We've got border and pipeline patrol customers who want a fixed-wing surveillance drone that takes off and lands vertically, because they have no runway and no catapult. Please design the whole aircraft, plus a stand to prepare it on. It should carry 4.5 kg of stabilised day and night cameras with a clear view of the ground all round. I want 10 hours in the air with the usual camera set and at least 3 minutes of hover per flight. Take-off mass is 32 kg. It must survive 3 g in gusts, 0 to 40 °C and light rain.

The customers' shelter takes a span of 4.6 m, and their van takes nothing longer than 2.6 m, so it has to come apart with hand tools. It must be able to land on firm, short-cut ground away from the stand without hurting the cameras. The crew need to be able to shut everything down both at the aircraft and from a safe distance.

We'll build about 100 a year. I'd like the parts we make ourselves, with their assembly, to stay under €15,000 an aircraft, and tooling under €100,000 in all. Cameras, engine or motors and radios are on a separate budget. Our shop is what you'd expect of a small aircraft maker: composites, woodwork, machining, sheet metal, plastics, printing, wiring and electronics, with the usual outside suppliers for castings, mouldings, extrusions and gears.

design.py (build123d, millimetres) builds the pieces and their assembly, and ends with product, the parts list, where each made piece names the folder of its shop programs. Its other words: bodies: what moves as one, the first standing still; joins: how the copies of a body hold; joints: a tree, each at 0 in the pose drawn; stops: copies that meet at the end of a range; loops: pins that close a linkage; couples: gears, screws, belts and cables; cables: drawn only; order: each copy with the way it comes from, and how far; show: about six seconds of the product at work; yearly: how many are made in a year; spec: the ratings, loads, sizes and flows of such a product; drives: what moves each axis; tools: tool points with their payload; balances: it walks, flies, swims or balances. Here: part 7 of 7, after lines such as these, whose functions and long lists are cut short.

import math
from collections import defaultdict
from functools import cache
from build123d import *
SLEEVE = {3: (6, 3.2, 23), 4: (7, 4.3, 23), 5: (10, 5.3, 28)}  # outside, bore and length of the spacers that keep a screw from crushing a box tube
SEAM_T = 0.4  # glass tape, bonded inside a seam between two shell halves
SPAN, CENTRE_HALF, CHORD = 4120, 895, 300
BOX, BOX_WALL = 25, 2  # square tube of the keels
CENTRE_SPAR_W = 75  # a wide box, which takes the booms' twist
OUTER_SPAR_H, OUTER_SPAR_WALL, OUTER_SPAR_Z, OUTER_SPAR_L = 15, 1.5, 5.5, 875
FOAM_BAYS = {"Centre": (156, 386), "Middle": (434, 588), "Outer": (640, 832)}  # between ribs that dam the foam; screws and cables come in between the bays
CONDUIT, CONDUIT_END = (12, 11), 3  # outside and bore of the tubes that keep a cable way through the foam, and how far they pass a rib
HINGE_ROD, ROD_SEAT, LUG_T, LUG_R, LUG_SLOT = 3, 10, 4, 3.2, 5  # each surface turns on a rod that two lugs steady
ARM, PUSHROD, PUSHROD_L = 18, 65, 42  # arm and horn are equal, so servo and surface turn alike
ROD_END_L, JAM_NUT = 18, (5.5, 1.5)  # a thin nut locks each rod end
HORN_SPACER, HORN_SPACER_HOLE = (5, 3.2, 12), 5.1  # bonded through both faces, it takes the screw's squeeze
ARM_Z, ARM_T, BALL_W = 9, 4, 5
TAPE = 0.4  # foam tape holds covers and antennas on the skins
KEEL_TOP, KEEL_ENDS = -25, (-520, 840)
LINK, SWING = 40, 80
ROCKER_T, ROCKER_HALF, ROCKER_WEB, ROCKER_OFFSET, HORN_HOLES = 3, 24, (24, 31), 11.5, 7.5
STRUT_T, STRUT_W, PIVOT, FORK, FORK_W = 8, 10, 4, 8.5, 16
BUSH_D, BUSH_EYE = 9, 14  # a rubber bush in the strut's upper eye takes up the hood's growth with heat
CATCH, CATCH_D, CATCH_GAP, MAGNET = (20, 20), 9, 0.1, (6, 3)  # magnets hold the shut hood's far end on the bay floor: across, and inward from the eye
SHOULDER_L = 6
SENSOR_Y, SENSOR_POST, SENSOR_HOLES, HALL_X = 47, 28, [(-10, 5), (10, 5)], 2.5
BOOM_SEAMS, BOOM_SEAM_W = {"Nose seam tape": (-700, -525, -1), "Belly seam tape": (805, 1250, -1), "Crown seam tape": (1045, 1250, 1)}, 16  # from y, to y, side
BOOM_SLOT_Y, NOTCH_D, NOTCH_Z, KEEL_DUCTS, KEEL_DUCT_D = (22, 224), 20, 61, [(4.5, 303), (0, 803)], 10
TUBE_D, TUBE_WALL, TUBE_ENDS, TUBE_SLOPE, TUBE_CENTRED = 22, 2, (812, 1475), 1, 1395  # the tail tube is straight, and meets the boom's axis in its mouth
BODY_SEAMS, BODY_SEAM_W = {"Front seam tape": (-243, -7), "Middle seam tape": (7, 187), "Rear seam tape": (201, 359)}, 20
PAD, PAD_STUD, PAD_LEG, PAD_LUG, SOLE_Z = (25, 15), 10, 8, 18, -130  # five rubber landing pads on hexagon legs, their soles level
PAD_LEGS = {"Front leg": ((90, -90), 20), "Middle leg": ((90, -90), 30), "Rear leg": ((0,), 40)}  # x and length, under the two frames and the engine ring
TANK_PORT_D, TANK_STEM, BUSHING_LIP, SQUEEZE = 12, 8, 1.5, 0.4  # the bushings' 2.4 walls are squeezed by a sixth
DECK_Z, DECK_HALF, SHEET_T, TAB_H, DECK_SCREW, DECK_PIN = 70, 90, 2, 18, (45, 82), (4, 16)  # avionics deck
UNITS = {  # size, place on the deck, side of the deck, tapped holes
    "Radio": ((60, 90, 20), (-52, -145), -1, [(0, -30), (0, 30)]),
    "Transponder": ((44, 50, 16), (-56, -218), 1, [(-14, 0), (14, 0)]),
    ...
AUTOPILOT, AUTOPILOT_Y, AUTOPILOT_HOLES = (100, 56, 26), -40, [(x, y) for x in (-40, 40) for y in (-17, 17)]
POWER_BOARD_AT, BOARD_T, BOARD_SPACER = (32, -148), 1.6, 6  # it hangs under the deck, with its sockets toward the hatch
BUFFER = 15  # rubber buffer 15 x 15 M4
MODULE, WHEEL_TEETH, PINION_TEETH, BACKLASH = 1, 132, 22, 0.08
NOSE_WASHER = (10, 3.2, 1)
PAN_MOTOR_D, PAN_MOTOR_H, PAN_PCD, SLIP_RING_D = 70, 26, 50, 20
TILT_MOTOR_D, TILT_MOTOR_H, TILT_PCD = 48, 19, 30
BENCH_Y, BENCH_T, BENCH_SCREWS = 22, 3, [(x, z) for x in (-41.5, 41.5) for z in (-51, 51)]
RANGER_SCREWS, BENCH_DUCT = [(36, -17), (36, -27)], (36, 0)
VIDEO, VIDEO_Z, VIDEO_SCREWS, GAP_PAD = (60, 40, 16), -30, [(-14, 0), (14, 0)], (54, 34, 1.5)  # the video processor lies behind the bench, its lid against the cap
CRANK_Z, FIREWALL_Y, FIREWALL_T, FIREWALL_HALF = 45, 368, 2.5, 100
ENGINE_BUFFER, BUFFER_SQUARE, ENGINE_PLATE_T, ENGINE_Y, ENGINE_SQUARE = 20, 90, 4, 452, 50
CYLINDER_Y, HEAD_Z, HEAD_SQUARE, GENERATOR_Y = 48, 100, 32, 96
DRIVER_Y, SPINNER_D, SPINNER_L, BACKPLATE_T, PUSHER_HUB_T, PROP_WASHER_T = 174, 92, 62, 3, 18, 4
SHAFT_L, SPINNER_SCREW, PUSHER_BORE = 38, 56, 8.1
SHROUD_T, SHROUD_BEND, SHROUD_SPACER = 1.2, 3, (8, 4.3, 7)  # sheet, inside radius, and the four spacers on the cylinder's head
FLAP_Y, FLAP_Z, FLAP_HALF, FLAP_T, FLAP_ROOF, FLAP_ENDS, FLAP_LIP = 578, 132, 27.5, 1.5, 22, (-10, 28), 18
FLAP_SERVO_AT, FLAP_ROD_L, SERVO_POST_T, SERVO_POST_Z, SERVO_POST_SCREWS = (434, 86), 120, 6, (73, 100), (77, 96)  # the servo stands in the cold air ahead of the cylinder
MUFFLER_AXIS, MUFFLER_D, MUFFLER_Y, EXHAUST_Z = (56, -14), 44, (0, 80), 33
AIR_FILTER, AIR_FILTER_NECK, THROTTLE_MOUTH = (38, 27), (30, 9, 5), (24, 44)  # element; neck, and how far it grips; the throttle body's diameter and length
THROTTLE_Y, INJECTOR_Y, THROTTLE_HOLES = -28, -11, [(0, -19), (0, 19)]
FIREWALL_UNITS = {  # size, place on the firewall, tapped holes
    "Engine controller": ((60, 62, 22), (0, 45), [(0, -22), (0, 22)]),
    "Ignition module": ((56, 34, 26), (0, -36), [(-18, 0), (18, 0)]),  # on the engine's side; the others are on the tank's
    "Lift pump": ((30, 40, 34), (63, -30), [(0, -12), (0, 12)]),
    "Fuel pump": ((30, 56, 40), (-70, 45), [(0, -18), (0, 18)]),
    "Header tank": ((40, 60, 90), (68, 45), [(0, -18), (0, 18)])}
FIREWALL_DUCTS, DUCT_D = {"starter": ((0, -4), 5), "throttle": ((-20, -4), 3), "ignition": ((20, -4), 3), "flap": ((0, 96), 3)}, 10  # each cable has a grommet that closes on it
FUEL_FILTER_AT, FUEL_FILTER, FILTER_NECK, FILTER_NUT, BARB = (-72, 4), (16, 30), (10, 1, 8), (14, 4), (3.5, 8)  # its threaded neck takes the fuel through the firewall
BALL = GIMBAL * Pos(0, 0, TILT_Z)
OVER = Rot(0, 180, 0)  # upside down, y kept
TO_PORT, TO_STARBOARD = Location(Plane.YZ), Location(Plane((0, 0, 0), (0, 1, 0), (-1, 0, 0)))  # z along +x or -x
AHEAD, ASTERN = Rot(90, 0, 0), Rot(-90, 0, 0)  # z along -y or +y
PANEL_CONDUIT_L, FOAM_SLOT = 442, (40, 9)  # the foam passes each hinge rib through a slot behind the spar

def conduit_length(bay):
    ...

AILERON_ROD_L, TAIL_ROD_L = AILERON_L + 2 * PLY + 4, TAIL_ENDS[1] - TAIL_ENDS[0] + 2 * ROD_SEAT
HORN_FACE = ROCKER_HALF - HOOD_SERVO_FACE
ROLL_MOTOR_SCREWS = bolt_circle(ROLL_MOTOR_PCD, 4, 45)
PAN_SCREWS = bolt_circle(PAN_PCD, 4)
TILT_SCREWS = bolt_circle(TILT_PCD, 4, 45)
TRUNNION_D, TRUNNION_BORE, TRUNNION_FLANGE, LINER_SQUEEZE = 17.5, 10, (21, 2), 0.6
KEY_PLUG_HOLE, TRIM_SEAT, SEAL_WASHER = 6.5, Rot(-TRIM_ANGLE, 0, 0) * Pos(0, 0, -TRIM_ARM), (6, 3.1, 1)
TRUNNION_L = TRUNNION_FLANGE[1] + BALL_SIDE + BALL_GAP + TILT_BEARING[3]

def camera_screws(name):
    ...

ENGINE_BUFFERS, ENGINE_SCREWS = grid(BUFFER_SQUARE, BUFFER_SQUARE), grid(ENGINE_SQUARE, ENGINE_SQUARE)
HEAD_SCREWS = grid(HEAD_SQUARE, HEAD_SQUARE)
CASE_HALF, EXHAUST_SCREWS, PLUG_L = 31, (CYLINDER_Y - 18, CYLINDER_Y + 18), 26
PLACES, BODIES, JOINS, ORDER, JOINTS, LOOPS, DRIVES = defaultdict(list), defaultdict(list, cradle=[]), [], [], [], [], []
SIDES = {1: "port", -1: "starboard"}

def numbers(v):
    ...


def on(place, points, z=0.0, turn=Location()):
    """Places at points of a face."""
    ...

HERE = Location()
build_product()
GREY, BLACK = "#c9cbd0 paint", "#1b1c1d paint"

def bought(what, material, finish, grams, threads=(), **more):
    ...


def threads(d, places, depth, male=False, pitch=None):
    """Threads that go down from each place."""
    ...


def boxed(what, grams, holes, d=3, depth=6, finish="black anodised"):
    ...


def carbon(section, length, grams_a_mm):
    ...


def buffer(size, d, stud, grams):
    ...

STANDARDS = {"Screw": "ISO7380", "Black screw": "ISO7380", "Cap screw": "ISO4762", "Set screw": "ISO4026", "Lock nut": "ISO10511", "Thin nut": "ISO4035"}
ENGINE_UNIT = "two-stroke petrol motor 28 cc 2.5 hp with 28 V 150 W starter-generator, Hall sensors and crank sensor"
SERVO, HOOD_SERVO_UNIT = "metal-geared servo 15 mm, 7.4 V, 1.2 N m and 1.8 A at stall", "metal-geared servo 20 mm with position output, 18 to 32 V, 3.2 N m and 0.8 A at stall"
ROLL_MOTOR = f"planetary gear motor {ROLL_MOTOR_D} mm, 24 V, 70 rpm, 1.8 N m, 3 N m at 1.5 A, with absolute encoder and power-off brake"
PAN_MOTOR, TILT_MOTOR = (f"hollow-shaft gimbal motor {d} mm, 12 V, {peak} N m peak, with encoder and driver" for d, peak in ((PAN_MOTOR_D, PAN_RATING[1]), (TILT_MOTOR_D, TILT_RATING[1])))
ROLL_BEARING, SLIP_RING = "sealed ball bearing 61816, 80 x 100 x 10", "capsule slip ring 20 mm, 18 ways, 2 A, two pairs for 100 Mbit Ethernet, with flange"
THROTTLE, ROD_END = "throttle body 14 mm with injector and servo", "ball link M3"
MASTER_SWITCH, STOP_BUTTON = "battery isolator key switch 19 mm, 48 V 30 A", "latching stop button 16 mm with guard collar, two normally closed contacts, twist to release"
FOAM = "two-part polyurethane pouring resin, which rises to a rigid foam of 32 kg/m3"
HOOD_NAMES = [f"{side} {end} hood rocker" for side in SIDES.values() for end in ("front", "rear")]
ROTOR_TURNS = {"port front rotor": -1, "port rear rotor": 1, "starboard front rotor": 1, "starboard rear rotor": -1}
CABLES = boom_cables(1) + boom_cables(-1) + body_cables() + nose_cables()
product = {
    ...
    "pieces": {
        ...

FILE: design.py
        "Stop mushroom": bought(STOP_BUTTON, "PA6", "#c0281e plastic", 3),
        **{f"{name} core": bought(FOAM, "polyurethane foam resin", "#e4d9a8 plastic", grams) for name, grams in (
            ("Centre", 35), ("Middle", 23), ("Outer", 29), ("Port", 73), ("Starboard", 73), ("Port tip", 56), ("Starboard tip", 56), ("Tail", 12))},
        **{f"{name} conduit": bought(f"nylon tube {CONDUIT[0]} x {CONDUIT[1]}, {length} long", "PA12", "white plastic", round(0.018 * length, 1))
           for name, length in [*((bay, conduit_length(bay)) for bay in FOAM_BAYS), ("Panel", PANEL_CONDUIT_L)]},
        "Centre spar": carbon(f"{CENTRE_SPAR_W} x {BOX} x {BOX_WALL}, mostly 45 degree plies, G 35 GPa", 2 * CENTRE_HALF, 0.61),
        "Outer spar": carbon(f"{BOX} x {OUTER_SPAR_H} x {OUTER_SPAR_WALL}, E 190 GPa", OUTER_SPAR_L, 0.175),
        "Keel": carbon(f"{BOX} x {BOX} x {BOX_WALL}, E 190 GPa", KEEL_ENDS[1] - KEEL_ENDS[0], 0.29),
        "Tail tube": carbon(f"{TUBE_D} x {TUBE_WALL}, E 190 GPa", TUBE_ENDS[1] - TUBE_ENDS[0], 0.2),
        **{name: bought(f"glass tape {width} mm, laid in epoxy", "glass fibre", "#d9dcc8 plastic", round(0.0017 * SEAM_T * width * (last - first), 1), flexible=True)
           for seams, width in ((BOOM_SEAMS, BOOM_SEAM_W), (BODY_SEAMS, BODY_SEAM_W)) for name, (first, last, *_) in seams.items()},
        "Pack strap": bought("hook and loop strap 20 mm", "webbing", "black", 4, flexible=True),
        "Tank strap": bought("hook and loop strap 20 mm, long", "webbing", "black", 14, flexible=True),
        "Hood servo": bought(HOOD_SERVO_UNIT, "aluminium", "black anodised", 68),
        "Hood servo disc": bought(HOOD_SERVO_UNIT, "aluminium", "black anodised", 5, threads(3, on(HERE, [(0, -HORN_HOLES), (0, HORN_HOLES)], HORN_FACE), 3.6)),
        "Servo": bought(SERVO, "aluminium", "black anodised", 36),
        "Servo arm": bought(SERVO, "aluminium", "black anodised", 3, threads(3, [Pos(0, 0, ARM_Z + ARM_T)], 6) + threads(3, [Pos(ARM, 0, ARM_Z + ARM_T)], ARM_T)),
        "Rod end": bought(ROD_END, "aluminium", "black anodised", 1.4, threads(3, [Pos(ROD_END_L, 0, 0) * TO_PORT], 9)),
        "Rod end ball": bought(ROD_END, "brass", "brass", 0.7),
        "Port light": bought("navigation light, red, 7.4 V 1 W", "PC", "#c0281e plastic", 8),
        "Starboard light": bought("navigation light, green, 7.4 V 1 W", "PC", "#1e9040 plastic", 8),
        "Satellite antenna": bought("flat satellite navigation antenna, active", "PC", GREY, 16),
        "Whip antenna": bought("transponder antenna 1090 MHz", "brass", "black", 9),
        **{name: bought(f"double-sided acrylic foam tape {TAPE} mm, die-cut", "foam", "#55575a rubber", grams) for name, grams in (("Cover tape", 0.3), ("Antenna tape", 0.2), ("Whip tape", 0.02))},
        "Wing socket": bought("circular socket 10 mm, 4 ways, blind mating", "brass", "nickel", 6),
        "Wing plug": bought("circular plug 10 mm, 4 ways, blind mating", "brass", "nickel", 6),
        "Radio": boxed("data link radio 12 V, 4 W transmitter, with Ethernet port and dipole", 205, UNITS["Radio"][3]),
        "Transponder": boxed("mode S transponder 12 V", 60, UNITS["Transponder"][3]),
        "Satellite receiver": boxed("satellite receiver with three antenna inputs and compass, 12 V", 55, UNITS["Satellite receiver"][3]),
        "Backup battery": boxed("lithium polymer pack 6S 22.2 V 1.5 Ah 20C in an aluminium case, with charger, protection board and thermistor", 260, UNITS["Backup battery"][3]),
        "Stop receiver": boxed("radio stop receiver 9 to 36 V with aerial: two channels, whose change-over contacts move only on a coded command", 35, UNITS["Stop receiver"][3]),
        "Stop relay": bought("latching relay for circuit boards, 28 V 30 A, with set and trip coils of 24 V", "PA6", "black plastic", 32),
        "Starter switch": boxed("solid-state relay 36 V 30 A with fuse, on while either of two inputs is high", 30, UNITS["Starter switch"][3]),
        "Autopilot": boxed("autopilot with two 12 V inputs, inertial unit and air data sensors", 200, AUTOPILOT_HOLES, 4, 11),
        "Isolator": buffer(BUFFER, 4, 10, 7.6),
        "Gel mount": {**buffer(BUFFER, 4, 10, 6.5), "bought": f"silicone gel vibration mount {BUFFER} x {BUFFER} M4, 1.2 N/mm, stud 10 mm and tapped hole"},  # the autopilot rides at 24 Hz
        "Landing pad": bought(f"rubber bump stop {PAD[0]} x {PAD[1]}, stud M5 x {PAD_STUD}", "rubber NBR", "black rubber", 12, threads(5, [HERE], PAD_STUD, True)),
        **{name: bought(f"hexagon spacer bolt M5 x {length}, male and female", "steel", "blackened steel", round(0.4 * length, 1),
                        threads(5, [HERE], PAD_STUD, True) + threads(5, [Pos(0, 0, length)], PAD_STUD + 1)) for name, (_, length) in PAD_LEGS.items()},
        "Strut bush": bought(f"rubber bush {PIVOT} x {BUSH_D} x {STRUT_T} with nylon liner", "rubber EPDM", "black rubber", 0.5),
        "Engine buffer": buffer(ENGINE_BUFFER, 6, 18, 20),
        "Static port": bought("static pressure port 4 mm", "aluminium", "black anodised", 1),

        "Ground socket": bought("push-pull panel socket 12 mm, 8 ways, 4 A a contact", "brass", "nickel", 12),
        "Tank vent": bought("open fuel vent elbow 4 mm with gauze", "aluminium", "aluminium", 1),
        "Bay vent": bought("breather plug 6 mm with gauze", "aluminium", "aluminium", 1),
        **{f"{side.capitalize()} cable seal": bought("polysulphide fuel tank sealant", "rubber", "#55575a rubber", 5) for side in SIDES.values()},
        "Vent valve": bought("tank vent valve 8 mm, open both ways, with roll-over ball and ullage tube", "brass", "brass", 7),
        "Fuel coupling": bought("dry-break fuel coupling 14 mm, panel mount, for filling and draining", "aluminium", "black anodised", 9),
        "Tank pick-up": bought("tank fitting 8 mm with barb, tube and felt strainer", "brass", "brass", 14),
        "Tank fitting": bought("tank fitting 8 mm with barb", "brass", "brass", 6),
        "Engine controller": boxed("engine control unit 12 V with starter-generator inverter, 28 V 15 A, and two stop inputs", 150, FIREWALL_UNITS["Engine controller"][2]),
        "Ignition module": boxed("capacitor discharge ignition 12 V", 95, FIREWALL_UNITS["Ignition module"][2]),
        "Lift pump": boxed("self-priming fuel lift pump 12 V 0.3 A, 10 l/h", 55, FIREWALL_UNITS["Lift pump"][2]),
        "Fuel pump": boxed("fuel pump 12 V 3 bar with regulator and return port", 110, FIREWALL_UNITS["Fuel pump"][2]),
        "Fuel filter": bought("bulkhead fuel filter 10 micron, 6 bar, neck M10 x 1, with two barbs", "aluminium", "aluminium", 14, threads(FILTER_NECK[0], [Pos(0, 0, FILTER_NECK[2])], FILTER_NECK[2], True, FILTER_NECK[1])),
        "Filter nut": bought("bulkhead nut M10 x 1", "aluminium", "aluminium", 1, threads(FILTER_NECK[0], [Pos(0, 0, FILTER_NUT[1])], FILTER_NUT[1], pitch=FILTER_NECK[1])),
        "Air filter": bought(f"oiled foam air filter {AIR_FILTER[0]} mm, with rubber neck and hose clip for {THROTTLE_MOUTH[0]} mm", "foam", "black", 16),
        "Header tank": boxed("header tank 150 ml with four ports and low-fuel sensor", 70, FIREWALL_UNITS["Header tank"][2], finish="white plastic"),
        "Engine": bought(ENGINE_UNIT, "aluminium", "black anodised", 980, threads(5, on(AHEAD, ENGINE_SCREWS), 12) + threads(4, on(AHEAD, THROTTLE_HOLES), 8)
                         + threads(5, [Pos(CASE_HALF, y, EXHAUST_Z) * TO_PORT for y in EXHAUST_SCREWS], 8) + threads(4, on(Pos(0, CYLINDER_Y, HEAD_Z), HEAD_SCREWS), 6.5)),
        "Crankshaft": bought(ENGINE_UNIT, "steel", "steel", 380, threads(8, [Pos(0, 0, DRIVER_Y + SHAFT_L)], 20, True) + threads(4, [Pos(0, 0, DRIVER_Y + SHAFT_L)], 10)),
        "Throttle body": bought(THROTTLE, "aluminium", "aluminium", 85),
        "Throttle butterfly": bought(THROTTLE, "brass", "brass", 4),
        "Muffler": bought("welded stainless canister muffler with tail pipe, for a 28 cc engine", "stainless steel", "blackened steel", 170),
        "Lock washer": bought("wedge-lock washer pair M5, stainless", "stainless steel", "stainless steel", 0.5),
        "Plug cap": bought("shielded spark plug cap", "silicone", "black", 14),
        "Pusher propeller": bought("carbon pusher propeller 20 x 10, anticlockwise from behind", "carbon fibre", "black plastic", 95),
        "Pitot probe": bought("heated pitot probe 10 mm, 12 V 15 W with thermostat", "aluminium", "black anodised", 30),
        "Roll bearing outer ring": bought(ROLL_BEARING, "bearing steel", "ground steel", 69.8),
        "Roll bearing inner ring": bought(ROLL_BEARING, "bearing steel", "ground steel", 81.8),
        "Roll motor": bought(ROLL_MOTOR, "steel", "steel", 330, threads(3, on(HERE, ROLL_MOTOR_SCREWS), 6)),
        "Roll motor shaft": bought(ROLL_MOTOR, "steel", "ground steel", 8),
        "Pan stator": bought(PAN_MOTOR, "aluminium", "black anodised", 150, threads(3, on(HERE, PAN_SCREWS, 0, OVER), 6)),
        "Pan rotor": bought(PAN_MOTOR, "aluminium", "black anodised", 90, threads(3, on(HERE, PAN_SCREWS, PAN_MOTOR_H), 6)),
        "Tilt stator": bought(TILT_MOTOR, "aluminium", "black anodised", 65, threads(3, on(HERE, TILT_SCREWS, 0, OVER), 6)),
        "Tilt rotor": bought(TILT_MOTOR, "aluminium", "black anodised", 40, threads(3, on(HERE, TILT_SCREWS, TILT_MOTOR_H), 6)),
        "Slip ring": bought(SLIP_RING, "PC", "black plastic", 16),
        "Slip ring rotor": bought(SLIP_RING, "PC", "black plastic", 4),
        "Tilt bearing inner ring": {"bought": "BEARING 6802"},
        "Tilt bearing outer ring": {"bought": "BEARING 6802"},
        **{name: boxed(what, grams, camera_screws(name)) for name, what, grams in (
            ("Zoom camera", "zoom camera block 12 V", 215), ("Thermal camera", "cooled mid-wave thermal camera core 12 V", 290), ("Day camera", "4K camera module 12 V", 70))},
        "Range finder": boxed("laser range finder module 12 V", 45, RANGER_SCREWS),
        "Video processor": bought("video processor 12 V 8 W: three camera inputs, H.265 encoder, recorder, gyroscope, Ethernet and CAN", "aluminium", "black anodised", 90),
        "Gap pad": bought(f"thermal gap pad {GAP_PAD[0]} x {GAP_PAD[1]} x {GAP_PAD[2]}, 3 W/mK", "silicone", "#8fa0b4 rubber", 7),
        "Sealing washer": bought("nylon sealing washer M3", "PA6", "white plastic", 0.03),
        "Key plug": bought(f"silicone plug for a hole of {KEY_PLUG_HOLE}", "silicone", "black rubber", 0.2),
        "Brass-tipped screw": bought("set screw M4 x 8 with brass tip", "steel", "blackened steel", 0.6, threads(4, [HERE], 8, True)),
        "Zoom window": bought("coated glass window 50 x 2", "glass", "#2d3532 plastic", 10),
        "Thermal window": bought("zinc sulphide window 40 x 2", "glass", "#d9ae55 plastic", 10),
        "Day window": bought("coated glass window 18 x 18 x 2", "glass", "#3f6054 plastic", 2),
        "Laser window": bought("coated glass window 9 x 2", "glass", "#22262a plastic", 0.4),
        "Pointer window": bought("coated glass window 9 x 2", "glass", "#22262a plastic", 0.4),
        "Shoulder screw": bought("precision shoulder screw, shoulder 4 x 6, thread M3 x 4", "steel", "blackened steel", 1.7, threads(3, [Pos(0, 0, -SHOULDER_L)], 4, True)),
        **{name: bought(f"precision shoulder screw, shoulder 4 x {length:g}, thread M3 x 6", "steel", "blackened steel", grams, threads(3, [Pos(0, 0, -length)], 6, True))
           for name, length, grams in (("Strut screw", FORK_W, 2.8), ("Flap pin", 2 * FLAP_HALF, 6.6))},
        "Sensor post": bought(f"aluminium round spacer M3 x {SENSOR_POST}, plain, outside 6", "aluminium", "black anodised", 1.3),
        "Board spacer": bought(f"aluminium round spacer M3 x {BOARD_SPACER}, plain, outside 6", "aluminium", "aluminium", 0.3),
        "Horn spacer": bought(f"aluminium round spacer M3 x {HORN_SPACER[2]}, plain, outside {HORN_SPACER[0]}", "aluminium", "aluminium", 0.4),
        "Nose washer": bought(f"nylon washer M3, outside {NOSE_WASHER[0]}", "PA6", "black plastic", 0.1),
        "Shroud spacer": bought(f"stainless round spacer M4 x {SHROUD_SPACER[2]}, plain, outside {SHROUD_SPACER[0]}", "stainless steel", "stainless steel", 2),
        **{f"Tube spacer M{d}": bought(f"aluminium round spacer M{d} x {length}, plain, outside {outside}", "aluminium", "black anodised", round(0.0021 * length * (outside ** 2 - bore ** 2), 1))
           for d, (outside, bore, length) in SLEEVE.items()},
        **{name: bought(f"cable grommet for a hole of {d} in {t} mm sheet", rubber, "black rubber", grams) for name, d, t, rubber, grams in (
            ("Keel grommet", KEEL_DUCT_D, BOX_WALL, "rubber NBR", 0.4),
            ("Bench grommet", KEEL_DUCT_D, BENCH_T, "rubber NBR", 0.5), ("Scoop grommet", KEEL_DUCT_D, SHROUD_T, "silicone", 0.4))},
        **{name: bought(f"sealing grommet for a cable of {d} and a hole of {DUCT_D} in {FIREWALL_T} mm sheet", "rubber FKM", "black rubber", 0.9) for name, d in (("Grommet", 3), ("Starter grommet", 5))},
        "Trunnion liner": bought(f"silicone cable seal 3 x {TRUNNION_BORE} x {TRUNNION_L}", "silicone", "black rubber", 1.1),
        "Muffler sleeve": bought("basalt heat sleeve, tied with safety wire", "fabric", "#4a4238 fabric", 14, flexible=True),
        "Tank bushing": bought(f"tank bushing for a hole of {TANK_PORT_D} and a stem of {TANK_STEM}", "rubber NBR", "black rubber", 0.8),
        "Wing pin": {"bought": "ISO2338 6x20"},
        **{name: bought(f"pultruded carbon rod {HINGE_ROD} mm, {length} long", "carbon fibre", "black plastic", round(0.011 * length, 1)) for name, length in (("Aileron rod", AILERON_ROD_L), ("Tail rod", TAIL_ROD_L))},
        "Idler pin": {"bought": f"ISO2338 {PIVOT}x8"},
        "Strut pin": {"bought": f"ISO2338 {PIVOT}x{FORK_W}"},
        "Deck pin": {"bought": f"ISO2338 {DECK_PIN[0]}x{DECK_PIN[1]}"},
        "Pushrod": {"bought": f"ROD M3x{PUSHROD_L}"},
        "Flap rod": {"bought": f"ROD M3x{FLAP_ROD_L}"},
        "Magnet": {"bought": f"MAGNET {MAGNET[0]}x{MAGNET[1]}"},
        "Insert M3": {"bought": "INSERT M3x4"},
        "Tapping screw": {"bought": "TAPPING 2.9x9.5"},
        **{name: {"bought": f"{STANDARDS[kind]} {size}", **({"finish": "blackened steel"} if kind == "Black screw" else {})}
           for name in PLACES for kind, _, size in [name.rpartition(" ")] if kind in STANDARDS},
    },
    "bodies": dict(BODIES),
    "joins": JOINS,
    "joints": sorted(JOINTS, key=lambda joint: joint["name"] != "lift"),
    "loops": LOOPS,
    "stops": [{"joint": "lift", "at": 0, "between": ["Cradle peg-1", "A-frame-1"]}],
    "couples": [{"follows": "roll pinion", "drive": "nose roll", "ratio": WHEEL_TEETH / PINION_TEETH, "between": ["Roll pinion-1", "Roll housing-1"]}],
    "drives": DRIVES,
    "tools": [{"on": "Gimbal shelf-1", "at": numbers(BALL.position), "payload_kg": 4.5}],
    "balances": True,
    "cables": CABLES,
    "order": ORDER,
    "show": [
        {"move": {"lift": 380, **{rotor: 1440 * turn for rotor, turn in ROTOR_TURNS.items()}}, "seconds": 2, "steady": True},
        {"move": {"nose roll": 180, "pusher": 1440, "throttle": -60, **{hood: SWING for hood in HOOD_NAMES}}, "seconds": 2},
        {"move": {"pusher": 2880, "pan": 150, "tilt": -50, "flap servo": 25, "port aileron servo": 18, "starboard aileron servo": -18, "port ruddervator servo": 22, "starboard ruddervator servo": 22}, "seconds": 1.5},
        {"move": {"pusher": 4320, "pan": -30, "tilt": -20, "port aileron servo": -18, "starboard aileron servo": 18, "port ruddervator servo": -22, "starboard ruddervator servo": -22}, "seconds": 1.5},
    ],
    # 32 kg at take-off less 4.5 kg of fuel, and an estimated 3.5 kg of cradle
    "spec": {"grams": 31000, "size": [SPAN, None, None], "volts": 44.4},
}
